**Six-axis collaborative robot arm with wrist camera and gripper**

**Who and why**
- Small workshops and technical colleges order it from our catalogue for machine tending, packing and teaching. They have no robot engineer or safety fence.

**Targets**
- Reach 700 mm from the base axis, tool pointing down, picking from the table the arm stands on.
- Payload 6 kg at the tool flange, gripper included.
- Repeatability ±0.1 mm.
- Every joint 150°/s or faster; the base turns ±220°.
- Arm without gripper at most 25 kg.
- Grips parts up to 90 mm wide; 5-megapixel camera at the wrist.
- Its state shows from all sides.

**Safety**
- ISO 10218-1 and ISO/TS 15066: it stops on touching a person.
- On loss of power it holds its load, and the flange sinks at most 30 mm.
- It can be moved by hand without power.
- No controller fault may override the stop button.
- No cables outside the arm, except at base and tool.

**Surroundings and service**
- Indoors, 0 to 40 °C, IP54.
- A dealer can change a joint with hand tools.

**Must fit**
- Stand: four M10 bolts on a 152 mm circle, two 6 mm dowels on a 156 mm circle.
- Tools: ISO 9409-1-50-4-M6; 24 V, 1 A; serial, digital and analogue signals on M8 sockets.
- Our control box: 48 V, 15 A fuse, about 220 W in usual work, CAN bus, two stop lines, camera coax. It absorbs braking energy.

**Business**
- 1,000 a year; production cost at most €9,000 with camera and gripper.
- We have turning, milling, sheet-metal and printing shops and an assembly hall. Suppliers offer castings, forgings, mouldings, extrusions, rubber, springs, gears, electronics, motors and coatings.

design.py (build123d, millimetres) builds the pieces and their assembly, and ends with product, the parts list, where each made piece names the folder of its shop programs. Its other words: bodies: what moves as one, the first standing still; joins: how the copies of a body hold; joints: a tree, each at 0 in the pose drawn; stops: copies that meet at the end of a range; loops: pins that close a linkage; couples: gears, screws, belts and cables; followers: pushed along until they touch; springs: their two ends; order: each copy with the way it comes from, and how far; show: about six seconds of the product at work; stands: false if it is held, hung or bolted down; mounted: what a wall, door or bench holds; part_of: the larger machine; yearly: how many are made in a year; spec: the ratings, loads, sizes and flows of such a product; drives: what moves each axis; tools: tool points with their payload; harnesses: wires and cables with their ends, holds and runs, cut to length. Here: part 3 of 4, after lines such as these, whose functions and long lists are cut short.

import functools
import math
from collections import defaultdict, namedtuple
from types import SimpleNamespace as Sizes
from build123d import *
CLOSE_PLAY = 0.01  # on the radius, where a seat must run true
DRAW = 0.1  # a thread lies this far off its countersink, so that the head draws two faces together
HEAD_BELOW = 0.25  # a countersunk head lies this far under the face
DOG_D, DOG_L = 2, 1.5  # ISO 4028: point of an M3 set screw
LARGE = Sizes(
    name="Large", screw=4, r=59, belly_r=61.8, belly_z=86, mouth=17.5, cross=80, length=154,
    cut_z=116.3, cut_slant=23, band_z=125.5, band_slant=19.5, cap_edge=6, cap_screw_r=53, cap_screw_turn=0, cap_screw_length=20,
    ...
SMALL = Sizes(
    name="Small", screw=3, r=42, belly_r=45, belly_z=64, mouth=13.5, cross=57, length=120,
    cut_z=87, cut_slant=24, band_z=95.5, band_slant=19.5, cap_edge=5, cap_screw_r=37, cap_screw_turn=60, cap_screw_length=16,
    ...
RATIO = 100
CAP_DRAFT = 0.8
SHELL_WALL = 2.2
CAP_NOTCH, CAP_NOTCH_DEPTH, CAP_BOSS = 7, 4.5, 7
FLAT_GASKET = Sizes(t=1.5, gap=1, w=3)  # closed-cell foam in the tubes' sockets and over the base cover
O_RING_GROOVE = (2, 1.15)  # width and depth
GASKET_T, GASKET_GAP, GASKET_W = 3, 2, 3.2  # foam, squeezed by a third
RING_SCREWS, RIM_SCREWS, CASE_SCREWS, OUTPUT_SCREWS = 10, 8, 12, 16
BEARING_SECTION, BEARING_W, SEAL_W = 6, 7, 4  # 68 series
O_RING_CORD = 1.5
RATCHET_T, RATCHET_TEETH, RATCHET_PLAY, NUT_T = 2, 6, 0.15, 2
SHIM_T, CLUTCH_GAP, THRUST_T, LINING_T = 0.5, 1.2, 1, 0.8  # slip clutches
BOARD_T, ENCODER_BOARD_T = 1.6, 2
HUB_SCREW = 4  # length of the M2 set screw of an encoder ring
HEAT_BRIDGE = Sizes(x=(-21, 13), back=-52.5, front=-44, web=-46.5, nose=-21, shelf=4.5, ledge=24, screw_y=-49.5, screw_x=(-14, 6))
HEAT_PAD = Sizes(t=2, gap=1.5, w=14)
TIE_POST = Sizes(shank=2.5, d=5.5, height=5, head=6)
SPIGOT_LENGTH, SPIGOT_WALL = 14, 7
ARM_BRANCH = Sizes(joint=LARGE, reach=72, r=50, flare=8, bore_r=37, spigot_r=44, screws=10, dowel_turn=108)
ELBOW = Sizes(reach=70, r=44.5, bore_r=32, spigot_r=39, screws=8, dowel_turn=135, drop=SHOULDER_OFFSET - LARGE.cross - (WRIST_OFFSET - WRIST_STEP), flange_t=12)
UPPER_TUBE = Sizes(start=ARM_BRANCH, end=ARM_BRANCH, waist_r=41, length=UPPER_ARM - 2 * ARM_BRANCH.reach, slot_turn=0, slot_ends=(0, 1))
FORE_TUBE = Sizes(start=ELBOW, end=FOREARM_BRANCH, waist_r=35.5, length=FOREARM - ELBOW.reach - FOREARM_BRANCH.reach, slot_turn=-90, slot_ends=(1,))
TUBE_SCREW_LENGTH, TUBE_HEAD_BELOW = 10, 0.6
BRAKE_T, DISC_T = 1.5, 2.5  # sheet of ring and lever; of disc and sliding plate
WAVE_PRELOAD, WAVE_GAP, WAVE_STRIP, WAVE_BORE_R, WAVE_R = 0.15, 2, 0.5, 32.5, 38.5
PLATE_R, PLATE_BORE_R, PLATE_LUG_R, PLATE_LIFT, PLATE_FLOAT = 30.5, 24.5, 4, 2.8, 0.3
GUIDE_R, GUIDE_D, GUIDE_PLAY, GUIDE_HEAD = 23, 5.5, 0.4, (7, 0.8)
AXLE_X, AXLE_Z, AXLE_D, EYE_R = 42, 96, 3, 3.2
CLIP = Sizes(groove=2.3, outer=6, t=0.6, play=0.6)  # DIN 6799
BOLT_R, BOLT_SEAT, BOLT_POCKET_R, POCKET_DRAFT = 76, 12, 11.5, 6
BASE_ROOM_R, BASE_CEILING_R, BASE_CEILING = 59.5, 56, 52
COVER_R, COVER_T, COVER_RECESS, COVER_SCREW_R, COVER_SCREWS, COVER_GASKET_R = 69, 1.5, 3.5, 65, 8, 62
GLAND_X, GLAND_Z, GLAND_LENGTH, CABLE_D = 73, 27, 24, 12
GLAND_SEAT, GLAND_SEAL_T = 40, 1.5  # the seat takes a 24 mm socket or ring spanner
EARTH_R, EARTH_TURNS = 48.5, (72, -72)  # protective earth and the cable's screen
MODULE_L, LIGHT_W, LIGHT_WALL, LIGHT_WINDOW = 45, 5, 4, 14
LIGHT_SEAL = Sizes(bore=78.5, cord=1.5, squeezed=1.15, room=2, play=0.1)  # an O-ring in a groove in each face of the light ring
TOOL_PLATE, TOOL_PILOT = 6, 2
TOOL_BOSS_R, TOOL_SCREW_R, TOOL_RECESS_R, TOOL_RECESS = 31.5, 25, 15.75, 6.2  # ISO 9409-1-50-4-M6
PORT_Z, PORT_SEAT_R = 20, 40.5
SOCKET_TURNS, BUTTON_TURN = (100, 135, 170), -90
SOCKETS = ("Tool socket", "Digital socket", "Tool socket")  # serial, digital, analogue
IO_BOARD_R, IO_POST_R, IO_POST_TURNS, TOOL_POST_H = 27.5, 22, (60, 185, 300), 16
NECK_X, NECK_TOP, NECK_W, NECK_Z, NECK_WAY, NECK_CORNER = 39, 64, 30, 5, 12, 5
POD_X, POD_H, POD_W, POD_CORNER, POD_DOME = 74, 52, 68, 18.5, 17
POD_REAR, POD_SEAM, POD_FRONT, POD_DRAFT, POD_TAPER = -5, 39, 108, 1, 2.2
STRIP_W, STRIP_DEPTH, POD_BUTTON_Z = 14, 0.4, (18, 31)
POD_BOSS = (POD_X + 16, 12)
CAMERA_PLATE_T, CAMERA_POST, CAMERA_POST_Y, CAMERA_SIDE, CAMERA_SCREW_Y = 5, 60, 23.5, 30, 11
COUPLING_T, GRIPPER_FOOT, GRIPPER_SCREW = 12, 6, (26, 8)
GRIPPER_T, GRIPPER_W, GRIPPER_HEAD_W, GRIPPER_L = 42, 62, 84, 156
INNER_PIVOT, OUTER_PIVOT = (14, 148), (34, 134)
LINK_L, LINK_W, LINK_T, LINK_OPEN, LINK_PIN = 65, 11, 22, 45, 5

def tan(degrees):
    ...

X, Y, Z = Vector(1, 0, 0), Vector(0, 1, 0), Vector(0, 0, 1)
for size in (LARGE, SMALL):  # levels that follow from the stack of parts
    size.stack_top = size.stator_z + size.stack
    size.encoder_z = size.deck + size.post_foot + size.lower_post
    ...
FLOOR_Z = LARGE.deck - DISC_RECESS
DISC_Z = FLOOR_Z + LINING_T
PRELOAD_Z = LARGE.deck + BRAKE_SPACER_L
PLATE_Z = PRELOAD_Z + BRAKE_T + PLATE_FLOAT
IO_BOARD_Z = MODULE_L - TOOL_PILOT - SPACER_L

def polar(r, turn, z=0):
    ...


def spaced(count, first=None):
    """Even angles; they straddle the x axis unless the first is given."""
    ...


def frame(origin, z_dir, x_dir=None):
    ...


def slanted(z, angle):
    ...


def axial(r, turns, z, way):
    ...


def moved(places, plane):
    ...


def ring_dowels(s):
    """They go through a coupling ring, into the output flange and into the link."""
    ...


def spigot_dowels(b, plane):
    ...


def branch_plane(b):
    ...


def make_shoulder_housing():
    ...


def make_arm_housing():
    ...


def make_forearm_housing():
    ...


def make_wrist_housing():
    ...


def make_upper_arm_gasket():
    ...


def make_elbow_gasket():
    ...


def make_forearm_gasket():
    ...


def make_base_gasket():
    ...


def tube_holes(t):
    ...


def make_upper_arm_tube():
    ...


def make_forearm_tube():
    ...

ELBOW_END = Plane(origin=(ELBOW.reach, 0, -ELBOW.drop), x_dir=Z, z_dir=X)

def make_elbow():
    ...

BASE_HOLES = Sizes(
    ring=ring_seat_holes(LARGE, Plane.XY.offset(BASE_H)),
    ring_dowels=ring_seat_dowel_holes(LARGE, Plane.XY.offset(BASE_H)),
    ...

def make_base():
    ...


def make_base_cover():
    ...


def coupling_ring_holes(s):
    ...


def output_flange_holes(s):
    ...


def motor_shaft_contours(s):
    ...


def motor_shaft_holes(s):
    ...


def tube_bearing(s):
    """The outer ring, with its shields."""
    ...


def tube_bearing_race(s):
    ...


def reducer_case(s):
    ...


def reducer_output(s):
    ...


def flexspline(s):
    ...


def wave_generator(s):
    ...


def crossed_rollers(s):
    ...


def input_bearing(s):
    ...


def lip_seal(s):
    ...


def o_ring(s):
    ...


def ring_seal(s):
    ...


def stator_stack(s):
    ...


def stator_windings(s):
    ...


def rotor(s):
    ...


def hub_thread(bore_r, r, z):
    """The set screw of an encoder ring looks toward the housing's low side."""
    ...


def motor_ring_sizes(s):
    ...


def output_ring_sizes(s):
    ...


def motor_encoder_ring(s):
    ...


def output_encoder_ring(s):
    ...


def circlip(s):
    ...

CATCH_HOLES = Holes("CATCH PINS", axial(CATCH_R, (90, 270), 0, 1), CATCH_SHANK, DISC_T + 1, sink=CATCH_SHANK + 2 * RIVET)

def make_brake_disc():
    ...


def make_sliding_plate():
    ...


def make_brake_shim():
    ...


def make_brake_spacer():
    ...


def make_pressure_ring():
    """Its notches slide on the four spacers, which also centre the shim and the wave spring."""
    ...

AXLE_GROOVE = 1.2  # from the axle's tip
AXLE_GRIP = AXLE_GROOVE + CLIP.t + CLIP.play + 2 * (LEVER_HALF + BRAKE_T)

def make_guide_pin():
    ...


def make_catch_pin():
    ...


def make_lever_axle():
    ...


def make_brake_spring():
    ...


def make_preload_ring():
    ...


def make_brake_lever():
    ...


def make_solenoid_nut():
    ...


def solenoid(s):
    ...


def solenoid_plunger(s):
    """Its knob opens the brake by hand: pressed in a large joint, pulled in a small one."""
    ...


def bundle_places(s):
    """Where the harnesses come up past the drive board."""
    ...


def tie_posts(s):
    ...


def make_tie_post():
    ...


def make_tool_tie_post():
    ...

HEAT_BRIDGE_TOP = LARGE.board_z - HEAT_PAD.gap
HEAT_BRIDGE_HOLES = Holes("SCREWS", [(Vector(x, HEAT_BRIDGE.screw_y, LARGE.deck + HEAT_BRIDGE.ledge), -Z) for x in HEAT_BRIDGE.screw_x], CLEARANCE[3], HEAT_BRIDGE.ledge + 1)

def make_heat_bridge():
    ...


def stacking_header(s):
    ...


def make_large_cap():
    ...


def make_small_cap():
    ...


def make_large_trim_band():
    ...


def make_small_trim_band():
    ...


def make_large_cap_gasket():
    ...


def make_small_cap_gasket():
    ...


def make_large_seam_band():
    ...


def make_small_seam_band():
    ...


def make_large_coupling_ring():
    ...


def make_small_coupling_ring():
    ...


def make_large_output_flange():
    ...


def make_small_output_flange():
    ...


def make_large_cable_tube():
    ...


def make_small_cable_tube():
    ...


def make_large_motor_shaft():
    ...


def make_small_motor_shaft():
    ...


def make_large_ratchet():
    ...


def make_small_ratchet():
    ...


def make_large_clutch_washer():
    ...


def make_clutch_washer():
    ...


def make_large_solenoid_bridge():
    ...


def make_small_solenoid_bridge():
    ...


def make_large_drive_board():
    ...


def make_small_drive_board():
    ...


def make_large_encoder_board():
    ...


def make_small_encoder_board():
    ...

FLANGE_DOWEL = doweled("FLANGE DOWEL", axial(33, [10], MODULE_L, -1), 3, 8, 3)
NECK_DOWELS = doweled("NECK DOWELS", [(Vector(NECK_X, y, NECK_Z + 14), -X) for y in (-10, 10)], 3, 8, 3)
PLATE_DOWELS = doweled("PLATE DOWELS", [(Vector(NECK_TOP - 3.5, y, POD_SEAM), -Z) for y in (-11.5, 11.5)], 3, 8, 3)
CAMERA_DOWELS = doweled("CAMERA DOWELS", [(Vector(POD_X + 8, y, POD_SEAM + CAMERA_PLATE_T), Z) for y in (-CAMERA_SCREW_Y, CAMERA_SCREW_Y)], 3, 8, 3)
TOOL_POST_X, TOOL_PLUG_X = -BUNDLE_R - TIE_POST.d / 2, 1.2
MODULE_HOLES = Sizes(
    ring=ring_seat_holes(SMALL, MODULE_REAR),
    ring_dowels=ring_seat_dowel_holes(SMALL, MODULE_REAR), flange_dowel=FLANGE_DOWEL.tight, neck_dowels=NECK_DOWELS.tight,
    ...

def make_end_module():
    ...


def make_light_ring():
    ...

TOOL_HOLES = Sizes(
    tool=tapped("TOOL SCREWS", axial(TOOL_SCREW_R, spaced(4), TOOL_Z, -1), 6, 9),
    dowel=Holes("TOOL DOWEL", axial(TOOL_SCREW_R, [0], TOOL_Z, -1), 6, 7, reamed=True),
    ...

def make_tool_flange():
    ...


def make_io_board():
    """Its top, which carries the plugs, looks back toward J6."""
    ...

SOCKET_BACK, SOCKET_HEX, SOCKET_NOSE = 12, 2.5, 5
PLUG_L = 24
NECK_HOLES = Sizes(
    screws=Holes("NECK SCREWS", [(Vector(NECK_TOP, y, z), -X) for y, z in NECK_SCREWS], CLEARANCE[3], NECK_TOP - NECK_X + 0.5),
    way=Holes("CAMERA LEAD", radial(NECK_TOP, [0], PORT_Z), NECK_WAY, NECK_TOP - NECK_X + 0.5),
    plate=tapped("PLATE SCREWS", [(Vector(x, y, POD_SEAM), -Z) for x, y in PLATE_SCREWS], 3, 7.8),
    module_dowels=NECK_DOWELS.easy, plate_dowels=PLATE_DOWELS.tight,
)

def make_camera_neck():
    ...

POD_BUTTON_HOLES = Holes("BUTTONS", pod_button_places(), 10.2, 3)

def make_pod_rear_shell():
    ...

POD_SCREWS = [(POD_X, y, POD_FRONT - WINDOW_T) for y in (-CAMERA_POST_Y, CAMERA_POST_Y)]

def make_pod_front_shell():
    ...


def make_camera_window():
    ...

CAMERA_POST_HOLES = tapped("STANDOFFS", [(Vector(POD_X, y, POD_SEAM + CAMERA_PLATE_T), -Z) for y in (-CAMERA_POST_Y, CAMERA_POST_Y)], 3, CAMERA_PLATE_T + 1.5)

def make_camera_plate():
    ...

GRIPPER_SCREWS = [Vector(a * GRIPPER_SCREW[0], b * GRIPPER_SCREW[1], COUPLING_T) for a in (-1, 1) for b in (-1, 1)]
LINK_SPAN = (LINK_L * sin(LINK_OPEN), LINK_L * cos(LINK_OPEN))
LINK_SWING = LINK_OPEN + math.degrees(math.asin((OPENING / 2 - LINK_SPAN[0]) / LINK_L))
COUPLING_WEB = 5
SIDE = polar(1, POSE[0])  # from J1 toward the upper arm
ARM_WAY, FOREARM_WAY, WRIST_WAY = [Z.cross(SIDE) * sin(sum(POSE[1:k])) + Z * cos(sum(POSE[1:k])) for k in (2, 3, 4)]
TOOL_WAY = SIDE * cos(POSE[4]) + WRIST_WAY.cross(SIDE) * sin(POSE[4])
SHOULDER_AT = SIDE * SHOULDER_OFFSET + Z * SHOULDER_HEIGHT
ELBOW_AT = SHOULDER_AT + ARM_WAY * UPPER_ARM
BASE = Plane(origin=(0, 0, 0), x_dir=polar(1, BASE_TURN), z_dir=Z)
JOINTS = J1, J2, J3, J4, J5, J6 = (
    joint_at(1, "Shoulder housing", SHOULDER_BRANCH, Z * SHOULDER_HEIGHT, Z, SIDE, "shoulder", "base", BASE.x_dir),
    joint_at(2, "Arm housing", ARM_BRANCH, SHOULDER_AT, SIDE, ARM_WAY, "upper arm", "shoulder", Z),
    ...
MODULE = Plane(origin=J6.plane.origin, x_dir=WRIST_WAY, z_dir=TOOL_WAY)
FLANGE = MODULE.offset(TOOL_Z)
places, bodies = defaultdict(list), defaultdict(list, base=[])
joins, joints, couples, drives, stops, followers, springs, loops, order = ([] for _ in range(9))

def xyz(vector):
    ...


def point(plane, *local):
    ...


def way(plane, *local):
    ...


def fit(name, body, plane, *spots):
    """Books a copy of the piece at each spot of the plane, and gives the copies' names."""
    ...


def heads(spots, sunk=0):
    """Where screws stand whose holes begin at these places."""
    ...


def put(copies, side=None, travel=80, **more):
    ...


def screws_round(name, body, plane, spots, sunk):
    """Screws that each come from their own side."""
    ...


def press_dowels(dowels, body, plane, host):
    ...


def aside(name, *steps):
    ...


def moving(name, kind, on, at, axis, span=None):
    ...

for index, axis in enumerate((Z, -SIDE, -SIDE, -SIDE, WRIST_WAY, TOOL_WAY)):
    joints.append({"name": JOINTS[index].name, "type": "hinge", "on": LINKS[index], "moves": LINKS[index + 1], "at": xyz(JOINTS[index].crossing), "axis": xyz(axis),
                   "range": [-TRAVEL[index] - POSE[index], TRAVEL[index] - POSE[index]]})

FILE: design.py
def fit_brake_stack(j):
    """Springs lift the catch pins into the ratchet; while the solenoid is on, the lever holds their plate down.
    It is hinged across the shaft from the solenoid, which so needs 2.9 N to start and 4.9 N to hold.
    The disc slips between its linings at 1.5 N m, 152 N m at the joint; the shim under the wave spring is picked to that torque, and moves nothing else."""
    p, up, across = j.plane, j.plane.z_dir, j.plane.y_dir
    slip = moving(f"{j.name} brake disc", "hinge", j.case, point(p, 0, 0, DISC_Z), up)
    disc, wave = fit("Brake disc", slip, p, Pos(0, 0, DISC_Z)), fit("Wave spring", j.case, p, Pos(0, 0, PRELOAD_Z - WAVE_GAP - WAVE_PRELOAD))
    lower, upper = fit("Brake lining", j.case, p, Pos(0, 0, FLOOR_Z), Pos(0, 0, DISC_Z + DISC_T))
    presser, ring = fit("Pressure ring", j.case, p, Pos(0, 0, DISC_Z + DISC_T + LINING_T)), fit("Preload ring", j.case, p, Pos(0, 0, PRELOAD_Z))
    joints[-1]["holds_by"] = [upper, *disc]
    joins.extend([[lower, *j.shell, "glue"], [upper, *presser, "glue"]])
    lift = moving(f"{j.name} brake plate", "slide", slip, point(p, 0, 0, PLATE_Z), up, [0, PLATE_LIFT])
    swing = moving(f"{j.name} brake lever", "hinge", j.case, point(p, AXLE_X, 0, AXLE_Z), across, [0, math.ceil(math.degrees(LARGE.stroke / (AXLE_X - LARGE.solenoid_x)))])
    guides = [polar(GUIDE_R, turn, DISC_Z) for turn in spaced(4)]
    pins = fit("Guide pin", slip, p, *map(Pos, guides))
    coils = fit("Brake spring", slip, p, *[Pos(at + Z * DISC_T) for at in guides])
    plate = fit("Sliding plate", lift, p, Pos(0, 0, PLATE_Z))
    catches = fit("Catch pin", lift, p, *[Pos(at.X, at.Y, PLATE_Z) for at, _ in CATCH_HOLES.places])
    lever = fit("Brake lever", swing, p)
    axle_at = frame((AXLE_X, -(AXLE_GRIP + AXLE_GROOVE + CLIP.t) / 2, AXLE_Z), Y, -Z)
    joins.extend([[pin, *disc, "stake"] for pin in pins] + [[pin, *plate, "stake"] for pin in catches])
    springs.extend({"copy": coil, "from": [slip, point(p, at + Z * DISC_T)], "to": [lift, point(p, at.X, at.Y, PLATE_Z)]} for coil, at in zip(coils, guides))
    stops.append({"joint": lift, "at": PLATE_LIFT, "between": [*plate, pins[0]]})
    followers.extend([{"joint": swing, "between": lever + j.plunger, "toward": 1}, {"joint": lift, "between": plate + lever, "toward": 1}])
    catch = aside(f"{j.name} catch", put(plate), put(catches, up, 10))
    lined = aside(f"{j.name} lined ring", put(presser), put([upper], -up, 10))
    shim = fit("Brake shim", j.case, p, Pos(0, 0, PRELOAD_Z - WAVE_GAP - SHIM_T))
    stack = aside(f"{j.name} brake stack", put(disc), put(coils, up, 10), put(lined, up, 10), put(shim, up, 10), put(wave, up, 10),
                  put(fit("Brake spacer", j.case, p, *[Pos(polar(LARGE.post_r, turn, LARGE.deck)) for turn in spaced(4)]), up, 10), put(ring, up, 15),
                  put(catch, up, 20), put(pins, up, 20), put(lever, up, 20),
                  put(fit("Lever axle", j.case, p, axle_at), across, 80),
                  put(fit("Axle clip", j.case, p, axle_at * Pos(0, 0, AXLE_GROOVE), axle_at * Pos(0, 0, AXLE_GRIP)), up, 15))
    return [put([lower], up), put(stack, up)]


def fit_ratchet(j, spin):
    """A ratchet lies between two lined washers on the shaft's flats, and the shim under the wave spring is picked to the slip torque.
    In a wrist that is 0.48 N m, 48 N m at the joint. In a large joint it is 2.8 N m, and only takes the blow of the catch pins."""
    s, p, up = j.size, j.plane, j.plane.z_dir
    part = lambda name, *levels: fit(f"{s.clutch} {name}", spin, p, *[Pos(0, 0, z) for z in levels])
    slip = moving(f"{j.name} ratchet", "hinge", spin, point(p, 0, 0, s.ratchet_z), up)
    star = fit(f"{s.name} ratchet", slip, p, Pos(0, 0, s.ratchet_z))
    plates = part("washer", s.ratchet_z - LINING_T - THRUST_T, s.circlip_z - THRUST_T)
    linings = part("lining", s.ratchet_z - LINING_T, s.ratchet_z + RATCHET_T)
    joints[-1]["holds_by"] = linings[:1] + star
    joins.extend([lining, plate, "glue"] for lining, plate in zip(linings, plates))
    stack = [*part("shim", s.ratchet_seat), *part("spring", s.ratchet_seat + SHIM_T - WAVE_PRELOAD), plates[0], linings[0], *star, linings[1], plates[1]]
    return [put([copy], up) for copy in stack]


def hub_screw(body, plane, ring_sizes, tip_r):
    return screws_round(f"Set screw M2x{HUB_SCREW}", body, plane, hub_thread(*ring_sizes).places, ring_sizes[1] - tip_r - HUB_SCREW)


def fit_release(j, push):
    """In a large joint two nuts are set, with the armature seated in its pole, until the sliding plate floats just clear of the preload ring."""
    s, p, up = j.size, j.plane, j.plane.z_dir
    part = lambda name, body, z: fit(f"{s.name} {name}", body, p, Pos(s.solenoid_x, 0, z) * Rot(0, 0, 30))
    j.solenoid, j.plunger = part("solenoid", j.case, 0), part("solenoid plunger", push, 0)
    bridge = fit(f"{s.name} solenoid bridge", j.case, p, Pos(0, 0, s.bridge_z))
    stops.append({"joint": push, "at": 0, "between": j.plunger + j.solenoid})
    if s is SMALL:
        return aside(f"{j.name} release", put(bridge), put(j.solenoid + part("solenoid bush", j.case, s.solenoid_z - s.nose_length) + j.plunger, up, 30))
    upper, lower = [put(part("solenoid nut", j.case, z), -up, 30) for z in (s.bridge_z + s.bridge_t, s.bridge_z - NUT_T)]
    return aside(f"{j.name} release", put(j.solenoid + j.plunger), upper, put(bridge, -up, 30), lower)


def fit_heat_bridge(j):
    """It leads the 5 W of the power switches into the housing, with a rise of about 20 K."""
    p, up = j.plane, j.plane.z_dir
    bridge = fit("Heat bridge", j.case, p)
    pad = fit("Heat pad", j.case, p, Pos(HEAT_BRIDGE.x[0], HEAT_BRIDGE.nose, HEAT_BRIDGE_TOP + (HEAT_PAD.gap - HEAT_PAD.t) / 2))
    joins.append([*pad, *bridge, "glue"])
    return [put(bridge, up), put(fit("Cap screw M3x30", j.case, p, *heads(HEAT_BRIDGE_HOLES.places)), up), put(pad, up)]

def fit_drive(j):
    """One joint, built on the bench without its cap."""
    s, p, up = j.size, j.plane, j.plane.z_dir
    part = lambda name, body, *spots: fit(f"{s.name} {name}", body, j.output_plane if body == j.output else p, *spots)
    spin = moving(f"{j.name} motor", "hinge", j.case, xyz(j.crossing), up)
    push = moving(f"{j.name} brake", "slide", j.case, point(p, s.solenoid_x, 0, s.rod_tip), up if s is LARGE else -up, [0, s.stroke])

    output, cam, hat = part("reducer output", j.output), part("wave generator", spin), part("flexspline", j.case)
    reducer = (part("reducer case", j.case) + output + cam + hat + part("crossed rollers", j.case)
               + part("input bearing", j.output, Pos(0, 0, s.output_z + 1)) + part("input bearing", j.case, Pos(0, 0, s.seat_z - BEARING_W - SEAL_W - 1))
               + part("lip seal", j.case, Pos(0, 0, s.seat_z - SEAL_W - 0.3)))
    shaft, magnets = part("motor shaft", spin), part("rotor", spin)
    bearing = part("tube bearing", spin, Pos(0, 0, s.tube_bearing_z)) + part("tube bearing race", j.output, Pos(0, 0, s.tube_bearing_z))
    spindle = aside(f"{j.name} shaft with bearing", put(shaft), put(bearing, -up, 50))
    dog_sunk = motor_shaft_contours(s)[0][0][0] - s.input_r + DOG_L - s.dog_screw_length
    gearing = aside(f"{j.name} gearing", put(reducer), put(spindle, up),
                    *screws_round(f"Dog screw M3x{s.dog_screw_length}", spin, p, motor_shaft_holes(s).places, dog_sunk), put(magnets, up))
    flange, liner = part("output flange", j.output), part("cable tube", j.output)
    outlet = aside(f"{j.name} outlet", put(flange), put(liner, up, 30))
    release = fit_release(j, push)
    sensors, header = part("encoder board", j.case, Pos(0, 0, s.encoder_z)), part("stacking header", j.case, Pos(*s.header, s.encoder_z + ENCODER_BOARD_T))
    reader = aside(f"{j.name} reader", put(sensors), put(header, up, 15))
    j.board, socket = part("drive board", j.case, Pos(0, 0, s.board_z)), fit("Header socket", j.case, p, Pos(*s.header, s.board_z))
    j.tie_posts = fit("Tie post", j.case, p, *[Pos(x, y, s.board_z) for x, y in tie_posts(s)])
    driver = aside(f"{j.name} driver", put(j.board), put(socket, -up, 15), put(j.tie_posts, up, 15))

    j.shell, stack, j.windings = fit(j.housing, j.case, p), part("stator stack", j.case), part("stator windings", j.case)
    fast, slow = part("motor encoder ring", spin), fit(f"{s.name} output encoder ring", j.output, p)
    posts = lambda z, turns: [Rot(0, 0, turn) * Pos(s.post_r, 0, z) * Rot(0, 0, 30) for turn in turns]
    tiered, bridged = spaced(4) if s is LARGE else (45, 315), (135, 225)
    pillars = [Rot(0, 0, turn) * Pos(s.cap_screw_r, 0, s.deck) * Rot(0, 0, 30) for turn in spaced(3, s.cap_screw_turn) if turn]
    steps = [put(j.shell), *([branch_dowels(j)] if j.branch.spigot_r else []), put(stack + j.windings, -up), put(gearing, -up, 110),
             put(fit(f"Cap screw M{s.screw}x{s.case_screw_length}", j.case, p, *heads(axial(s.case_screw_r, spaced(CASE_SCREWS), s.case_z, 1))), -up, 60),
             put(part("O ring", j.output, Pos(0, 0, s.output_z + 0.4 * O_RING_CORD)), -up, 20), put(outlet, -up, 125),
             put(fit(f"Sunk screw M{s.screw}x{s.output_screw_length}", j.output, j.output_plane, *heads(output_flange_holes(s).face.places, HEAD_BELOW)), -up, 30),
             *(fit_brake_stack(j) if s is LARGE else []),
             put(fit(f"Standoff M3x{s.lower_post}", j.case, p, *posts(s.deck + s.post_foot, tiered)), up),
             *fit_ratchet(j, spin), put(part("circlip", spin, Pos(0, 0, s.circlip_z)), up),
             put(fast, up), *hub_screw(spin, p, motor_ring_sizes(s), s.flats / 2), put(reader, up),
             put(slow, up), *hub_screw(j.output, p, output_ring_sizes(s), output_ring_sizes(s)[0] - CLOSE_PLAY),
             *([] if s is LARGE else [put(fit("Spacer", j.case, p, *posts(s.deck, bridged)), up)]), put(release, up),
             put(fit(f"Standoff M3x{s.upper_post}", j.case, p, *posts(s.encoder_z + ENCODER_BOARD_T, tiered)), up),
             *(fit_heat_bridge(j) if s is LARGE else [put(fit(f"Standoff M3x{s.bridge_post}", j.case, p, *posts(s.solenoid_z, bridged)), up)]), put(driver, up),
             put(fit("Button screw M3x6", j.case, p, *posts(s.board_z + BOARD_T, spaced(4))), up),
             put(fit(f"Standoff M3x{s.pillar}", j.case, p, *pillars), up)]
    joins.extend([[*a, *b, "glue"] for a, b in ((stack, j.shell), (magnets, shaft), (shaft, cam), (bearing[:1], shaft), (liner, flange))])
    joins.extend([[*header, *sensors, "solder"], [*socket, *j.board, "solder"], *[[post, *j.board, "stake"] for post in j.tie_posts]])

    # The flexspline is held, so the ring gear turns with the motor, 101 times more slowly.
    hinge = next(joint for joint in joints if joint["name"] == j.name)
    sense = round(up.dot(Vector(hinge["axis"]))) * (1 if hinge["moves"] == j.output else -1)
    couples.append({"follows": spin, "drive": j.name, "ratio": sense * (RATIO + 1), "between": cam + output, "unit": True})
    rated, peak, speed = (105, 157, 180) if s is LARGE else (37, 54, 225)  # 1.4 and 0.5 N m at the motor, 75 % efficiency
    drives.append({"joint": j.name, "by": stack + magnets, "rated": rated, "peak": peak, "speed": speed, "brake": True})
    # A solenoid works one way only, against springs; its ratings are its pull at full stroke on 48 V, and its hold when seated on the holding current
    drives.append({"joint": push, "by": j.solenoid + j.plunger, "rated": s.pull_in, "peak": s.holding, "speed": 100})
    return aside(f"{j.name} drive", *steps)


def fit_coupling_ring(j):
    s, p = j.size, j.output_plane
    screws = fit(f"Sunk screw M{s.screw}x{s.ring_screw_length}", j.output, p, *heads(coupling_ring_holes(s).face.places, HEAD_BELOW))
    ring = fit(f"{s.name} coupling ring", j.output, p)
    seal = fit(f"{s.name} ring seal", j.output, p, Pos(0, 0, O_RING_GROOVE[1] / 2))
    sealed = aside(f"{j.name} sealed ring", put(ring), put(seal, -p.z_dir, 20))
    return [put(sealed, p.z_dir, 30), press_dowels(ring_dowels(s), j.output, p, ring), put(screws, p.z_dir, 30)]


def close_coupling(j):
    s = j.size
    return [*screws_round(f"Sunk screw M{s.screw}x{s.rim_screw_length}", j.output, j.output_plane, moved(coupling_ring_holes(s).rim.places, Plane.XY.offset(DRAW)), HEAD_BELOW - DRAW),
            put(fit(f"{s.name} seam band", j.output, j.plane), in_place="opened")]  # a closed ring that waits on the housing and is stretched over the screws


def fit_tube(name, t, gaskets, body, plane):
    """A gasket lies on the floor of each socket, and the spigot's end squeezes it."""
    seat = SPIGOT_LENGTH + FLAT_GASKET.gap / 2
    seals = [put(fit(gasket, body, plane, Pos(0, 0, z - FLAT_GASKET.t / 2)), plane.z_dir * side, 30) for gasket, z, side in zip(gaskets, (seat, t.length - seat), (-1, 1))]
    return put(aside(f"{name} with gaskets", put(fit(name, body, plane)), *seals), plane.z_dir, 30)


def tube_screws(t, end, body, plane):
    return screws_round(f"Sunk screw M4x{TUBE_SCREW_LENGTH}", body, plane.offset(DRAW if end else -DRAW), tube_holes(t)[end].places, TUBE_HEAD_BELOW - DRAW)


def branch_dowels(j):
    return press_dowels(spigot_dowels(j.branch, branch_plane(j.branch)), j.case, j.plane, j.shell)


def fit_cap(j):
    s, p, up = j.size, j.plane, j.plane.z_dir
    gasket = Location(slanted(s.cut_z, s.cut_slant)) * Pos(-s.belly_r * tan(s.cut_slant) * tan(CAP_DRAFT), 0, (GASKET_GAP - GASKET_T) / 2)
    screws = heads(axial(s.cap_screw_r, spaced(3, s.cap_screw_turn), s.length - CAP_NOTCH_DEPTH, -1))
    lid, band = fit(f"{s.name} cap", j.case, p), fit(f"{s.name} trim band", j.case, p)
    joins.append([*band, *lid, "glue"])
    return [put(fit(f"{s.name} cap gasket", j.case, p, gasket), up), put(aside(f"{j.name} cover", put(lid), put(band, -up, 60)), up),
            put(fit(f"Cap screw M3x{s.cap_screw_length}", j.case, p, *screws), up, 30)]


def fit_tool_flange():
    """It shuts the end module on the arm, once the Tool link is laid; the board is plugged while the flange is held off."""
    out = MODULE.z_dir
    part = lambda name, *spots: fit(name, "tool", MODULE, *spots)
    posts = lambda z: heads(axial(IO_POST_R, IO_POST_TURNS, z, 1))
    seal = lambda z: put(part("Light ring seal", Pos(0, 0, z)), out, 20)
    board_at = frame(Z * IO_BOARD_Z, -Z, X)
    board = aside("board with post", put(part("IO board", board_at)), put(part("Tool tie post", board_at * Pos(TOOL_POST_X, 0)), -out, 15))
    joins.append(["Tool tie post-1", "IO board-1", "stake"])
    flange = aside("flange with board", put(part("Tool flange")), put(part("Spacer", *posts(MODULE_L - TOOL_PILOT)), -out, 20),
                   put(board, -out, 20), put(part("Button screw M3x10", *posts(IO_BOARD_Z - BOARD_T)), -out, 20))
    return [seal(MODULE_L - LIGHT_W + LIGHT_SEAL.squeezed / 2), put(part("Light ring", Pos(0, 0, MODULE_L - LIGHT_W + LIGHT_SEAL.play)), out, 20),
            seal(MODULE_L - LIGHT_SEAL.squeezed / 2), put(flange, out, 40), put(part("Sunk screw M3x12", *heads(TOOL_HOLES.module.places, HEAD_BELOW)), out, 25)]


def fit_end_module():
    p, out, up = MODULE, MODULE.z_dir, MODULE.x_dir
    part = lambda name, *spots: fit(name, "tool", p, *spots)
    dowels = lambda pattern, host: press_dowels(pattern, "tool", p, [host + "-1"])
    plate_top, (boss_x, boss_y) = POD_SEAM + CAMERA_PLATE_T, POD_BOSS
    camera = aside("camera with dowels", put(part("Camera", Pos(POD_X, 0, plate_top)) + part("Camera lamp", Pos(POD_X, 0, plate_top))), dowels(CAMERA_DOWELS, "Camera"))
    eye = aside("camera on its plate", put(part("Camera plate")), put(camera, out, 30),
                put(part("Cap screw M3x10", *[frame((POD_X, y, POD_SEAM), -Z) for y in (-CAMERA_SCREW_Y, CAMERA_SCREW_Y)]), -out, 20),
                put(part(f"Standoff M3x{CAMERA_POST}", *heads(CAMERA_POST_HOLES.places)), out))
    side = way(p, -POD_BUTTON_HOLES.places[0][1])
    rear = aside("shell with buttons", put(part("Pod rear shell")), put(part("Pod button", *heads(POD_BUTTON_HOLES.places)), side, 25),
                 put(part("Button nut", *heads(POD_BUTTON_HOLES.places, SHELL_WALL - STRIP_DEPTH)), path=[xyz(Vector(side) * -16), xyz(out * 50)]))
    front = aside("shell with window", put(part("Pod front shell")), put(part("Camera window"), out, 20))
    seal = lambda z: put(part("Light ring seal", Pos(0, 0, z)), out, 20)
    return aside("end module", put(part("End module")), *fit_coupling_ring(J6),
                 *[step for name, spot in zip(SOCKETS, MODULE_HOLES.sockets.places) for step in screws_round(name, "tool", p, [spot], 0)],
                 *screws_round("Free button", "tool", p, MODULE_HOLES.button.places, 0), dowels(FLANGE_DOWEL, "End module"), dowels(NECK_DOWELS, "End module"),
                 put(part("Camera neck"), up, 20), put(part("Cap screw M3x30", *heads(NECK_HOLES.screws.places)), up, 40), dowels(PLATE_DOWELS, "Camera neck"),
                 put(rear, -out, 60), put(eye, out, 30),
                 put(part("Cap screw M3x12", *heads(NECK_HOLES.plate.places, -CAMERA_PLATE_T)), out, 25),
                 put(part("Tapping screw", Pos(boss_x, boss_y, plate_top), Pos(boss_x, -boss_y, plate_top)), out),
                 put(front, out), put(part("Button screw M3x6", *map(Pos, POD_SCREWS)), out, 20))


def fit_gripper():
    """Two parallelograms, geared to each other inside the body."""
    out, body = FLANGE.z_dir, fit("Gripper body", "tool", FLANGE)
    unit, cranks = list(body), []
    for name, sign in (("grip", 1), ("counter grip", -1)):
        p = Plane(origin=FLANGE.origin, x_dir=FLANGE.x_dir * sign, z_dir=out)
        end = lambda pivot: point(p, 0, pivot[0] + LINK_SPAN[0], pivot[1] + LINK_SPAN[1])
        crank = moving(name, "hinge", "tool", point(p, 0, *INNER_PIVOT), p.x_dir, [0, math.floor(LINK_SWING)] if sign > 0 else None)
        rocker = moving(f"{name} rocker", "hinge", "tool", point(p, 0, *OUTER_PIVOT), p.x_dir)
        finger = moving(f"{name} finger", "hinge", crank, end(INNER_PIVOT), p.x_dir)
        loops.append({"between": [finger, rocker], "at": end(OUTER_PIVOT), "axis": xyz(p.x_dir)})
        cranks += fit("Gripper crank", crank, p, Pos(0, *INNER_PIVOT) * Rot(-LINK_OPEN, 0, 0))
        unit += cranks[-1:] + fit("Gripper link", rocker, p, Pos(0, *OUTER_PIVOT) * Rot(-LINK_OPEN, 0, 0)) + fit("Gripper finger", finger, p) + fit("Gripper fingertip", finger, p)
    couples.append({"follows": "counter grip", "drive": "grip", "ratio": 1, "between": cranks[::-1], "unit": True})
    drives.append({"joint": "grip", "by": body + cranks[:1], "rated": 13, "peak": 16, "speed": 60, "brake": True})  # its worm locks itself
    screws = [Pos(at + Z * GRIPPER_FOOT) for at in GRIPPER_SCREWS]
    (mouth, into), *capped = MODULE_HOLES.sockets.places
    return [put(fit("Tool dowel", "tool", FLANGE, Pos(TOOL_SCREW_R, 0, -7)), out, 20), put(fit("Gripper coupling", "tool", FLANGE), out),
            put(fit("Cap screw M6x12", "tool", FLANGE, *heads(axial(TOOL_SCREW_R, spaced(4), COUPLING_WEB, -1))), out, 30),
            put(unit, out), put(fit("Cap screw M4x12", "tool", FLANGE, *screws), out, 240),
            *screws_round("Socket cap", "tool", MODULE, capped, -SOCKET_HEX),
            put(fit("Gripper plug", "tool", MODULE, frame(mouth - into * SOCKET_HEX, -into, Z)), way(MODULE, -into), 20)]


def fit_arm():
    """From the base outward."""
    upper = Plane(origin=SHOULDER_AT + ARM_WAY * ARM_BRANCH.reach, x_dir=SIDE, z_dir=ARM_WAY)
    fore = Plane(origin=J3.output_plane.from_local_coords(ELBOW_END.origin), x_dir=SIDE, z_dir=FOREARM_WAY)
    drive = {j.name: fit_drive(j) for j in JOINTS}
    base = aside("base with gland", put(fit("Base", "base", BASE)), *screws_round("Gland seal", "base", BASE, BASE_HOLES.gland.places, 0),
                 *screws_round("Cable gland", "base", BASE, BASE_HOLES.gland.places, -GLAND_SEAL_T),
                 put(fit("Earth screw", "base", BASE, *heads(BASE_HOLES.earth.places, -0.8)), -Z), *fit_coupling_ring(J1))
    elbow = aside("elbow with ring", put(fit("Elbow", "forearm", J3.output_plane)),
                  press_dowels(spigot_dowels(ELBOW, ELBOW_END), "forearm", J3.output_plane, ["Elbow-1"]), *fit_coupling_ring(J3))
    wrists = [aside(f"{j.name} with ring", put(drive[j.name]), *fit_coupling_ring(before)) for before, j in ((J4, J5), (J5, J6))]
    module = fit_end_module()
    order.extend([
        put(base), put(drive["J1"], Z, 30), *close_coupling(J1),
        *fit_coupling_ring(J2), put(drive["J2"], SIDE, 30), *close_coupling(J2),
        fit_tube("Upper arm tube", UPPER_TUBE, ["Upper arm gasket"] * 2, "upper arm", upper), *tube_screws(UPPER_TUBE, 0, "upper arm", upper),
        put(drive["J3"], ARM_WAY, 30), *tube_screws(UPPER_TUBE, 1, "upper arm", upper),
        put(elbow, -SIDE, 30), *close_coupling(J3),
        fit_tube("Forearm tube", FORE_TUBE, ["Elbow gasket", "Forearm gasket"], "forearm", fore), *tube_screws(FORE_TUBE, 0, "forearm", fore),
        put(drive["J4"], FOREARM_WAY, 30), *tube_screws(FORE_TUBE, 1, "forearm", fore),
        put(wrists[0], SIDE, 30), *close_coupling(J4), put(wrists[1], WRIST_WAY, 30), *close_coupling(J5), put(module, TOOL_WAY, 30), *close_coupling(J6),
        *fit_tool_flange(), *[step for j in JOINTS for step in fit_cap(j)],
        put(fit("Base gasket", "base", BASE, Pos(0, 0, COVER_RECESS + (FLAT_GASKET.gap - FLAT_GASKET.t) / 2)), -Z, 20),
        put(fit("Base cover", "base", BASE, Pos(0, 0, COVER_RECESS - COVER_T)), -Z, 20),
        put(fit("Button screw M3x8", "base", BASE, *heads(BASE_HOLES.cover.places, -COVER_T)), -Z, 20),
        *[put(fit(name, "base", BASE, Pos(polar(BOLT_R, turn, z))), path=[xyz(Z * 20), way(BASE, polar(250, turn))])
          for turn in spaced(4) for name, z in (("Mounting washer", BOLT_SEAT), ("Mounting bolt", BOLT_SEAT + 2))],
        *fit_gripper()])
    joins.append(["Camera window-1", "Pod front shell-1", "glue"])
    joins.append(["Tool dowel-1", "Tool flange-1", "press"])  # m6 in H7 is only a tap fit; the gripper's coupling keeps it in


fit_arm()

# ---------------------------------------------------------------- Wiring
# 48 V, 4.6 A in usual work, comes through a slow 15 A fuse in the control box, which passes the 30 A of a hard start for seconds.
# It runs from drive board to drive board and on to the IO board, on three wires and three 6 A contacts a rail: 18 A in the arm, 15.8 A in the wrist.
# Braking current goes back the same way into the box's chopper and 300 W resistor, which stay on the arm's side of fuse and contactor and cut in at 54 V.
# A clamp on each board takes spikes from 57 V on, and the seven hold 30 A under 75 V; converters and switches bear 100 V.
# Each drive board makes 12 V, 0.1 A for its gate drivers and 3.3 V, 0.35 A for controller, bus and encoders. Supply is at J1 and J2, bus and stop lines at J6 and J7.
# Its bridge of six MOSFETs feeds the motor at J3 (9 A rated and 13.5 A peak; 4 and 6 A in the wrist), a 1 A fuse the brake solenoid at J4; the encoders come in at J5.
# An amplifier reads each phase's shunt at its pads: 60 mV/A over 27 A either way, and 140 mV/A over 11.5 A in the wrist.
# Each encoder board makes 5 V, 0.13 A for its two nonius readers, which the drive's controller sets up at each start.
# A counter on each encoder board follows the output's whole turns on its own cell while the arm is off; after a flat cell the joint must be set to zero before it moves.
# The stop button makes the control box slow the arm and open STOP_A, which blocks the gate drivers and cuts the brake's current, and STOP_B, which takes the drivers' supply away.
# A controller reads both through 100 k and can override neither; the box then drops the 48 V, without which no brake stays open.
# A solenoid gets the full 48 V for 0.15 s, while the motor rocks the ratchet off the pin, and is then pulsed down to its holding current.
# Behind a 2 A fuse, the IO board makes a switched, short-proof and clamped 24 V, 1 A for the gripper at J2; 24 V for the light ring and, through a resetting 0.5 A fuse, for the sockets at J3 and J4;
# 5 V, 1 A for the camera at J5; and 3.3 V, 0.1 A for its controller, which reads the buttons at J6 to J8.
# Behind each joint's tube but J3's, which has the forearm's length, the harness lies in a free loop that shares the twist: 1000 degrees a metre at most,
# and 1200 at J6. The coax bears 1430, the bus pair 2000.
SUPPLY_NETS = ("+48V",) * 3 + ("GND",) * 3
BUS_NETS = ("CAN_H", "CAN_L", "STOP_A", "STOP_B")
LINK_NETS = SUPPLY_NETS + BUS_NETS
LINK_COLOURS = ("red",) * 3 + ("black",) * 3 + ("yellow", "green", "orange", "violet")
VIDEO_NETS = ("VIDEO", "VIDEO_SCREEN")
PHASES = ("U", "V", "W")
BRAKE_NETS = ("+48V_BRAKE", "BRAKE")
DRIVE_PLUGS = {"tube": "J1", "branch": "J2", "motor": "J3", "brake": "J4", "tube_bus": "J6", "branch_bus": "J7", "tube_coax": "J8", "branch_coax": "J9"}
TAILS = {"tube": (46, 41), "branch": (44, 39), "tube_bus": (32, 34), "branch_bus": (37, 35), "motor": (69, 75), "brake": (22, 25),
         "tube_coax": (70, 52), "branch_coax": (58, 46)}  # free length behind a plug, large and small joint
ARCH = {"tube": (24, 24), "branch": (26, 25), "tube_bus": (17, 17), "branch_bus": (17, 17), "motor": (24, 24), "video": (20, 16)}  # height of their wires over the board
WRIST_LOOP, WRIST_LINK_L = (19, 180, 310, -2, -3), 185
TWIST_LOOPS = {  # radius; first and last angle; first and last height over the coupling face
    "J1": (28, -60, 150, -6, -10), "J2": (24, 110, 310, -2, -3), "J4": WRIST_LOOP, "J5": WRIST_LOOP, "J6": (20, 60, 280, -3, -9)}
IO_PLUG_R = 15.5
IO_PLUGS = {  # angle round the tool axis, nets; the sockets' pins follow IEC 61076-2-104
    "J2": (SOCKET_TURNS[0] - 10, ("+24V_TOOL", "SERIAL_A", "GND", "SERIAL_B")),
    "J3": (SOCKET_TURNS[1], ("+24V_AUX", "IN1", "IN2", "IN3", "OUT1", "OUT2", "OUT3", "GND")),
    "J4": (SOCKET_TURNS[2] + 45, ("+24V_AUX", "ANALOG1", "GND", "ANALOG2")),
    "J5": (0, ("+5V", "GND")),
    "J6": (BUTTON_TURN, ("FREE", "GND")),
    "J7": (-33, ("POINT", "GND")),
    "J8": (33, ("VISION", "GND")),
}
GRIPPER_LEAD_Z = 48
SERVICE_LOOP = 45  # spare wire that lets the tool flange lift off with its board plugged
JACKET_X = 40  # where the base cable's jacket ends
COAX = {"kind": "coax", "d": 0.48}  # 50 ohm, AWG38, with a served screen; sleeved to 0.81 in each plug's crimp
IO_VIDEO, IO_VIDEO_PLUGS = (-16, 17.7, 42), ("J9", "J10")  # x, y, turn on the IO board
TOOL_TIE_Z = IO_BOARD_Z - BOARD_T - TOOL_POST_H + 1.5


def along(plane, *spots):
    return [point(plane, *spot) for spot in spots]


def drive_plug(j, name):
    return {"board": j.board[0], "ref": DRIVE_PLUGS[name], **({} if name in ("motor", "brake") else {"keyed": "by a coloured sleeve"})}


def arch(j, name, x, y):
    """Over the drive board, from a plug toward the place where its wires go down."""
    u, v, _ = j.size.plugs[name]
    return point(j.plane, (u + x) / 2, (v + y) / 2, j.size.board_z + ARCH[name][j.size is SMALL])


def coax(start, end, pin=1):
    return {**COAX, "from": start, "to": end, "cores": [[VIDEO_NETS[0], str(pin), "1", "white", 0.01]]}


def twist_loop(j):
    if j.name not in TWIST_LOOPS:
        return []
    r, first, last, high, low = TWIST_LOOPS[j.name]
    count = round((last - first) / 55)
    return along(j.output_plane, *[polar(r, first + (last - first) * k / count, high + (low - high) * k / count) for k in range(count + 1)])


def link_end(j, name):
    """A harness's three plugs at a drive board, its tie, and its way from there out of the joint."""
    s, p, (x, y) = j.size, j.plane, bundle_places(j.size)[name]
    out = along(p, (0, 0, s.cross), (0, 0, s.ring_t + 5)) + twist_loop(j) if name == "tube" else along(p, (s.room_r - 5, y, s.deck + 10))
    tie = {"tie": j.tie_posts[name != "tube"], "at": point(p, x, y, s.board_z + BOARD_T + TIE_POST.height / 2), "along": xyz(p.z_dir)}
    threaded = {"fitted_in_place": True} if name == "tube" and s is SMALL else {}  # a wrist's tube is too narrow for the latch
    plugs = {kind: ({**drive_plug(j, plug), **threaded}, [TAILS[plug][s is SMALL], arch(j, plug, x, y)]) for kind, plug in (("supply", name), ("bus", name + "_bus"))}
    plugs["coax"] = ({**drive_plug(j, name + "_coax"), "exit": way(p, -X if name == "tube" else X)}, [TAILS[name + "_coax"][s is SMALL], arch(j, "video", x, y)])
    return Sizes(plugs=plugs, tie=tie, way=out, pins=[f"{kind}.{k + 1}" for kind, nets in (("supply", SUPPLY_NETS), ("bus", BUS_NETS)) for k in range(len(nets))])


def plugs_of(side, end, tie):
    """The ends of one side of a harness, and their runs to its tie."""
    return {f"{side} {kind}": plug for kind, (plug, _) in end.plugs.items()}, [[f"{side} {kind}", *tail, tie] for kind, (_, tail) in end.plugs.items()]


def link_wires(first, last, gauge, amps):
    """Fine-stranded, and loose in their braid."""
    return [[net, a, b, f"AWG{gauge if net in SUPPLY_NETS else 28} {colour} PTFE flex", round(amps / 3, 1) if net in SUPPLY_NETS else 0.05]
            for net, a, b, colour in zip(LINK_NETS, first, last, LINK_COLOURS)]


def link_cores(first, last, gauge, amps):
    """Supply and stop lines as wires, and the bus as a twisted pair."""
    pair = [(net, a.split("."), b.split("."), colour) for net, a, b, colour in zip(LINK_NETS, first, last, LINK_COLOURS) if "CAN" in net]
    return ([wire for wire in link_wires(first, last, gauge, amps) if "CAN" not in wire[0]],
            {"kind": "2x0.05 twisted pair robot cable", "d": 1, "from": pair[0][1][0], "to": pair[0][2][0], "cores": [[net, a[1], b[1], colour, 0.05] for net, a, b, colour in pair]})


def link_harness(name, after, a, b, length, gauge, amps, between):
    (near, near_runs), (far, far_runs) = plugs_of("in", a, "first"), plugs_of("out", b, "last")
    wires, pair = link_cores(["in " + pin for pin in a.pins], ["out " + pin for pin in b.pins], gauge, amps)
    return {"name": name, "after": after, "ends": {**near, **far}, "holds": {"first": a.tie, "last": b.tie},
            "runs": [*near_runs, {"via": ["first", length, *a.way, *between, *b.way[::-1], "last"], "cover": "braid"}, *far_runs],
            "wires": wires, "cables": [pair, coax("in coax", "out coax")]}


def module_coax_plug(side):
    return {"board": "IO board-1", "ref": IO_VIDEO_PLUGS[side > 0], "keyed": "by a coloured sleeve", "exit": way(MODULE, polar(side, -IO_VIDEO[2]))}


def tool_link():
    """The IO board takes supply and bus on one plug, behind a tie, and no stop lines. J6 twists its harness hardest, so its bus lines are single wires too.
    Its loop in the end module also lets the flange come off with the board plugged."""
    top = link_end(J6, "tube")
    plugs, tails = plugs_of("in", top, "first")
    tie = {"tie": "Tool tie post-1", "at": point(MODULE, TOOL_PLUG_X, 0, TOOL_TIE_Z), "along": xyz(MODULE.z_dir)}
    return {"name": HARNESS_NAMES[-1], "after": "@end module",
            "ends": {**plugs, "out": {"board": "IO board-1", "ref": "J1", "keyed": "by its tie"}, "out coax": module_coax_plug(-1)},
            "holds": {"first": top.tie, "last": tie},
            "runs": [*tails, {"via": ["first", 225, *top.way, "last"], "cover": "braid"}, ["last", 6.3, "out"], ["last", 48, point(MODULE, -14, -5, TOOL_TIE_Z + 4), "out coax"]],
            "wires": link_wires(["in " + pin for pin in top.pins], [f"out.{k + 1}" for k in range(8)], 22, 1), "cables": [coax("in coax", "out coax")]}


def base_harness():
    top = link_end(J1, "tube")
    plugs, tails = plugs_of("out", top, "last")
    loop = along(BASE, (138, -14, 30), (160, -72, 35), (105, -124, 35), (15, -120, 32), (-65, -90, 25))
    cores = [[net, colour + (" 0.5 mm2" if net in SUPPLY_NETS else " 0.14 mm2"), 5 if net in SUPPLY_NETS else 0.05] for net, colour in zip(LINK_NETS, LINK_COLOURS)]
    cores += [["PE", "green-yellow 1.5 mm2"], ["SCREEN", "clear 0.5 mm2"], ["VIDEO", "white 0.05 mm2", 0.01], ["VIDEO_SCREEN", "clear 0.25 mm2", 0.01]]
    wires, pair = link_cores([f"jacket.{k + 1}" for k in range(len(LINK_NETS))], ["out " + pin for pin in top.pins], 20, 15)
    rings = {name: {"on": f"Earth screw-{k + 1}", "by": "ring M4", "at": point(BASE, polar(EARTH_R, turn, BASE_CEILING)), "out": way(BASE, polar(-1, turn)), "row": xyz(-Z)}
             for k, (name, turn) in enumerate(zip(("earth", "screen"), EARTH_TURNS))}
    return {"name": HARNESS_NAMES[0], "after": "@J1 drive",
            "ends": {"box": {"by": "open", "at": point(BASE, -160, -45, 18), "out": xyz(-Y)},
                     "jacket": {"by": "strip", "at": point(BASE, JACKET_X, 0, GLAND_Z), "along": xyz(-BASE.x_dir)},
                     **rings, **{name: {**plug, "fitted_in_place": True} for name, plug in plugs.items()}},
            "holds": {"gland": {"by": "Cable gland-1", "at": point(BASE, GLAND_X + GLAND_LENGTH / 2, 0, GLAND_Z), "along": xyz(BASE.x_dir)}, "last": top.tie},
            "runs": [["gland", 485, *loop, "box"], ["gland", GLAND_X + GLAND_LENGTH / 2 - JACKET_X, "jacket"],
                     ["jacket", 70, point(BASE, 12, 14, 40), "earth"], ["jacket", 70, point(BASE, 12, -14, 40), "screen"],
                     {"via": ["jacket", 340, point(BASE, 0, 0, GLAND_Z + 8), *top.way[::-1], "last"], "cover": "braid"}, *tails],
            "cables": [{"kind": "14x0.5 screened hybrid robot cable", "d": CABLE_D, "from": "box", "to": "jacket",  # cores 13 and 14 are the conductor and screen of a 50 ohm coax in its middle
                        "cores": [[net, str(k + 1), str(k + 1), *rest] for k, (net, *rest) in enumerate(cores)]}, pair, coax("jacket", "out coax", len(cores) - 1)],
            "wires": [*wires, ["PE", "jacket.11", "earth.1", "1.5 mm2 green-yellow"], ["SCREEN", "jacket.12", "screen.1", "0.5 mm2 black"]]}


def leads(name, after, copy, plane, at, out, plug, route, nets, wires, amps, **more):
    """The wires that a bought unit comes with, and their plug."""
    return {"name": name, "after": after, "ends": {"unit": {"on": copy, "by": "lead", "at": point(plane, *at), "out": way(plane, *out), **more}, "plug": plug},
            "runs": [["unit", *route, "plug"]], "wires": [[net, f"unit.{k + 1}", f"plug.{k + 1}", wire + " PTFE", amps] for k, (net, wire) in enumerate(zip(nets, wires))]}


def motor_leads(j):
    """In a large joint the plug lies flat, toward the cable way."""
    s, y, rise = j.size, j.size.plugs["motor"][1], j.size.board_flat + 6.5
    start = polar(s.stator_r - s.rim, -16, s.stack_top + s.winding - 1.5)
    if s is LARGE:
        plug, route = {**drive_plug(j, "motor"), "out": xyz(j.plane.x_dir)}, along(j.plane, (rise + 3, start.Y, s.deck + 5), (rise + 6, y, s.board_z - 6))
    else:
        plug, route = drive_plug(j, "motor"), [*along(j.plane, (rise, y, s.deck + 5), (rise - 1, y, s.board_z + 8)), arch(j, "motor", rise, y)]
    return leads(f"{j.name} motor leads", f"@{j.name} driver", j.windings[0], j.plane, start, X, plug, [TAILS["motor"][s is SMALL], *route], PHASES,
                 [f"AWG{16 if s is LARGE else 22} {colour}" for colour in ("brown", "black", "grey")], 9 if s is LARGE else 4, row=xyz(j.plane.y_dir))


def brake_leads(j):
    s, (x, y, _) = j.size, j.size.plugs["brake"]
    z = s.solenoid_z + s.solenoid_h - 2
    return leads(f"{j.name} brake leads", f"@{j.name} driver", j.solenoid[0], j.plane, (s.solenoid_x, -s.solenoid_r, z), -Y, drive_plug(j, "brake"),
                 [TAILS["brake"][s is SMALL], point(j.plane, (x + s.solenoid_x) / 2, y + 2, s.board_z + 16)], BRAKE_NETS, ("AWG26 red", "AWG26 blue"), 0.15)


FOREARM_RUN = along(J3.output_plane, (12, 0, 12 - ELBOW.drop), (ELBOW.reach, 0, -ELBOW.drop), (ELBOW.reach + FORE_TUBE.length, 0, -ELBOW.drop))
SECTIONS = (  # name, step, its two ends, free length, gauge, amps, way; unclipped between their ties, to be drawn through from cap to cap
    ("Shoulder link", "@J2 drive", (J1, "branch"), (J2, "tube"), 285, 20, 15, ()),
    ("Upper arm link", "@J3 drive", (J2, "branch"), (J3, "branch"), 322, 20, 15, [xyz((SHOULDER_AT + ELBOW_AT) / 2)]),
    ("Forearm link", "@J4 drive", (J3, "tube"), (J4, "branch"), 473, 22, 13, FOREARM_RUN),
    ("First wrist link", "@J5 with ring", (J4, "tube"), (J5, "branch"), WRIST_LINK_L, 22, 9, ()),
    ("Second wrist link", "@J6 with ring", (J5, "tube"), (J6, "branch"), WRIST_LINK_L, 22, 5, ()),
)
HARNESS_NAMES = ("Base cable", *[section[0] for section in SECTIONS], "Tool link")


def camera_coax():
    camera = {"on": "Camera-1", "by": "lead", "at": point(MODULE, POD_X + 3, 0, POD_SEAM + CAMERA_PLATE_T), "out": xyz(-MODULE.z_dir)}
    slack = [polar(SMALL.pilot_r - 2, turn, z) for turn, z in ((-20, PORT_Z - 3), (-70, PORT_Z - 4), (-110, PORT_Z), (-90, PORT_Z + 10))]
    return {"name": "Camera coax", "after": "@camera on its plate", "ends": {"camera": camera, "plug": module_coax_plug(1)},
            "runs": [["camera", 100 + SERVICE_LOOP, *along(MODULE, (NECK_TOP, 0, PORT_Z - 2), *slack), "plug"]], "cables": [coax("camera", "plug")]}


def module_leads(name, after, copy, at, out, ref, length, spots, wires, amps):
    turn, nets = IO_PLUGS[ref]
    plug = {"board": "IO board-1", "ref": ref, "keyed": "by a coloured sleeve", "fitted_in_place": True}
    loop = [polar(r, turn + ahead, PORT_Z - back) for r, ahead, back in ((25, 35, 2), (21, 70, 3), (IO_PLUG_R - 2, 45, 2))]  # the service loop, along the wall
    return leads(name, after, copy, MODULE, at, out, plug, [length + SERVICE_LOOP, *along(MODULE, *spots, *loop)], nets, wires, amps)

def gripper_lead():
    mouth, into = MODULE_HOLES.sockets.places[0]
    return {"name": "Gripper lead",
            "ends": {"plug": {"on": "Tool socket-1", "drawn": "Gripper plug-1", "by": "M8 4", "at": point(MODULE, mouth - into * (SOCKET_HEX + PLUG_L)), "out": way(MODULE, -into)},
                     "gripper": {"on": "Gripper body-1", "by": "lead", "at": point(FLANGE, -GRIPPER_T / 2, 0, GRIPPER_LEAD_Z), "out": xyz(-FLANGE.x_dir)}},
            "runs": [["plug", 260, *along(MODULE, (-28, 92, 32), (-58, 98, 60), (-86, 84, 85), (-104, 56, 100), (-92, 20, 105), (-55, 3, 104)), "gripper"]],
            "cables": [{"kind": "4x0.25 robot cable", "d": 4.5, "from": "plug", "to": "gripper",
                        "cores": [[net, str(k + 1), str(k + 1), colour, 0.05 if k % 2 else 1] for k, (net, colour) in enumerate(zip(IO_PLUGS["J2"][1], SOCKET_COLOURS[4]))]}]}


SOCKET_COLOURS = {4: ("brown", "white", "blue", "black"), 8: ("white", "brown", "green", "yellow", "grey", "pink", "blue", "red")}
BUTTON_WIRES = ("AWG28 white", "AWG28 black")
through_neck = lambda y: [(NECK_TOP, y, PORT_Z), (SMALL.pilot_r, y, PORT_Z)]
harnesses = [
    base_harness(),
    *[link_harness(name, after, link_end(*a), link_end(*b), *rest) for name, after, a, b, *rest in SECTIONS],
    tool_link(),
    camera_coax(),
    *map(motor_leads, JOINTS),
    *map(brake_leads, JOINTS),
    *[module_leads(f"Socket {k + 1} leads", "Free button-1", f"{name}-{SOCKETS[:k + 1].count(name)}", at + into * SOCKET_BACK, into, f"J{k + 2}", 24, [],
                   [f"AWG26 {colour}" for colour in SOCKET_COLOURS[len(IO_PLUGS[f"J{k + 2}"][1])]], 0.5 if k else 1) for k, (name, (at, into)) in enumerate(zip(SOCKETS, MODULE_HOLES.sockets.places))],
    *[module_leads("Free button leads", "Free button-1", "Free button-1", at + into * 12, into, "J6", 26, [], BUTTON_WIRES, 0.01) for at, into in MODULE_HOLES.button.places],
    *[module_leads(f"Pod button {k + 1} leads", "@shell with buttons", f"Pod button-{k + 1}", at + into * 11, into, f"J{k + 7}", 95, through_neck(6 * k - 3), BUTTON_WIRES, 0.01)
      for k, (at, into) in enumerate(POD_BUTTON_HOLES.places)],
    module_leads("Camera leads", "@camera on its plate", "Camera-1", (POD_X - 2, 0, POD_SEAM + CAMERA_PLATE_T), -Z, "J5", 85, through_neck(0), ("AWG28 red", "AWG28 black"), 0.5),
    gripper_lead(),
]


def copies(name, piece):
    return [place * piece for place in places[name]]


if __name__ == "__main__":
    assembly = Compound(children=[
        *copies("Base", make_base()),  # Base
        *copies("Base cover", make_base_cover()),  # Base cover
        *copies("Shoulder housing", make_shoulder_housing()),  # Shoulder housing
        *copies("Arm housing", make_arm_housing()),  # Arm housing
        *copies("Forearm housing", make_forearm_housing()),  # Forearm housing
        *copies("Wrist housing", make_wrist_housing()),  # Wrist housing
        *copies("Upper arm tube", make_upper_arm_tube()),  # Upper arm tube
        *copies("Elbow", make_elbow()),  # Elbow
        *copies("Forearm tube", make_forearm_tube()),  # Forearm tube
        *copies("End module", make_end_module()),  # End module
        *copies("Tool flange", make_tool_flange()),  # Tool flange
        *copies("Light ring", make_light_ring()),  # Light ring
        *copies("IO board", make_io_board()),  # IO board
        *copies("Camera neck", make_camera_neck()),  # Camera neck
        *copies("Camera plate", make_camera_plate()),  # Camera plate
        *copies("Pod rear shell", make_pod_rear_shell()),  # Pod rear shell
        *copies("Pod front shell", make_pod_front_shell()),  # Pod front shell
        *copies("Camera window", make_camera_window()),  # Camera window
        *copies("Brake disc", make_brake_disc()),  # Brake disc
        *copies("Preload ring", make_preload_ring()),  # Preload ring
        *copies("Sliding plate", make_sliding_plate()),  # Sliding plate
        *copies("Brake lever", make_brake_lever()),  # Brake lever
        *copies("Guide pin", make_guide_pin()),  # Guide pin
        *copies("Catch pin", make_catch_pin()),  # Catch pin
        *copies("Lever axle", make_lever_axle()),  # Lever axle
        *copies("Tie post", make_tie_post()),  # Tie post
        *copies("Tool tie post", make_tool_tie_post()),  # Tool tie post
        *copies("Pressure ring", make_pressure_ring()),  # Pressure ring
        *copies("Large clutch washer", make_large_clutch_washer()),  # Large clutch washer
        *copies("Clutch washer", make_clutch_washer()),  # Clutch washer
        *copies("Heat bridge", make_heat_bridge()),  # Heat bridge
        *copies("Brake spring", make_brake_spring()),  # Brake spring
        *copies("Brake spacer", make_brake_spacer()),  # Brake spacer
        *copies("Brake shim", make_brake_shim()),  # Brake shim
        *copies("Base gasket", make_base_gasket()),  # Base gasket
        *copies("Upper arm gasket", make_upper_arm_gasket()),  # Upper arm gasket
        *copies("Elbow gasket", make_elbow_gasket()),  # Elbow gasket
        *copies("Forearm gasket", make_forearm_gasket()),  # Forearm gasket
        *copies("Large cap", make_large_cap()),  # Large cap
        *copies("Large trim band", make_large_trim_band()),  # Large trim band
        *copies("Large cap gasket", make_large_cap_gasket()),  # Large cap gasket
        *copies("Large seam band", make_large_seam_band()),  # Large seam band
        *copies("Large coupling ring", make_large_coupling_ring()),  # Large coupling ring
        *copies("Large output flange", make_large_output_flange()),  # Large output flange
        *copies("Large cable tube", make_large_cable_tube()),  # Large cable tube
        *copies("Large motor shaft", make_large_motor_shaft()),  # Large motor shaft
        *copies("Large ratchet", make_large_ratchet()),  # Large ratchet
        *copies("Large solenoid bridge", make_large_solenoid_bridge()),  # Large solenoid bridge
        *copies("Large drive board", make_large_drive_board()),  # Large drive board
        *copies("Large encoder board", make_large_encoder_board()),  # Large encoder board
        *copies("Large reducer case", reducer_case(LARGE)),  # Large reducer case
        *copies("Large reducer output", reducer_output(LARGE)),  # Large reducer output
        *copies("Large flexspline", flexspline(LARGE)),  # Large flexspline
        *copies("Large wave generator", wave_generator(LARGE)),  # Large wave generator
        *copies("Large crossed rollers", crossed_rollers(LARGE)),  # Large crossed rollers
        *copies("Large input bearing", input_bearing(LARGE)),  # Large input bearing
        *copies("Large lip seal", lip_seal(LARGE)),  # Large lip seal
        *copies("Large tube bearing", tube_bearing(LARGE)),  # Large tube bearing
        *copies("Large tube bearing race", tube_bearing_race(LARGE)),  # Large tube bearing race
        *copies("Large O ring", o_ring(LARGE)),  # Large O ring
        *copies("Large ring seal", ring_seal(LARGE)),  # Large ring seal
        *copies("Large stator stack", stator_stack(LARGE)),  # Large stator stack
        *copies("Large stator windings", stator_windings(LARGE)),  # Large stator windings
        *copies("Large rotor", rotor(LARGE)),  # Large rotor
        *copies("Large motor encoder ring", motor_encoder_ring(LARGE)),  # Large motor encoder ring
        *copies("Large output encoder ring", output_encoder_ring(LARGE)),  # Large output encoder ring
        *copies("Large circlip", circlip(LARGE)),  # Large circlip
        *copies("Large solenoid", solenoid(LARGE)),  # Large solenoid
        *copies("Large solenoid nut", make_solenoid_nut()),  # Large solenoid nut
        *copies("Large solenoid plunger", solenoid_plunger(LARGE)),  # Large solenoid plunger
        *copies("Large stacking header", stacking_header(LARGE)),  # Large stacking header
        *copies("Small cap", make_small_cap()),  # Small cap
        *copies("Small trim band", make_small_trim_band()),  # Small trim band
        *copies("Small cap gasket", make_small_cap_gasket()),  # Small cap gasket
        *copies("Small seam band", make_small_seam_band()),  # Small seam band
        *copies("Small coupling ring", make_small_coupling_ring()),  # Small coupling ring
        *copies("Small output flange", make_small_output_flange()),  # Small output flange
        *copies("Small cable tube", make_small_cable_tube()),  # Small cable tube
        *copies("Small motor shaft", make_small_motor_shaft()),  # Small motor shaft
        *copies("Small ratchet", make_small_ratchet()),  # Small ratchet
        *copies("Small solenoid bridge", make_small_solenoid_bridge()),  # Small solenoid bridge
        *copies("Small drive board", make_small_drive_board()),  # Small drive board
        *copies("Small encoder board", make_small_encoder_board()),  # Small encoder board
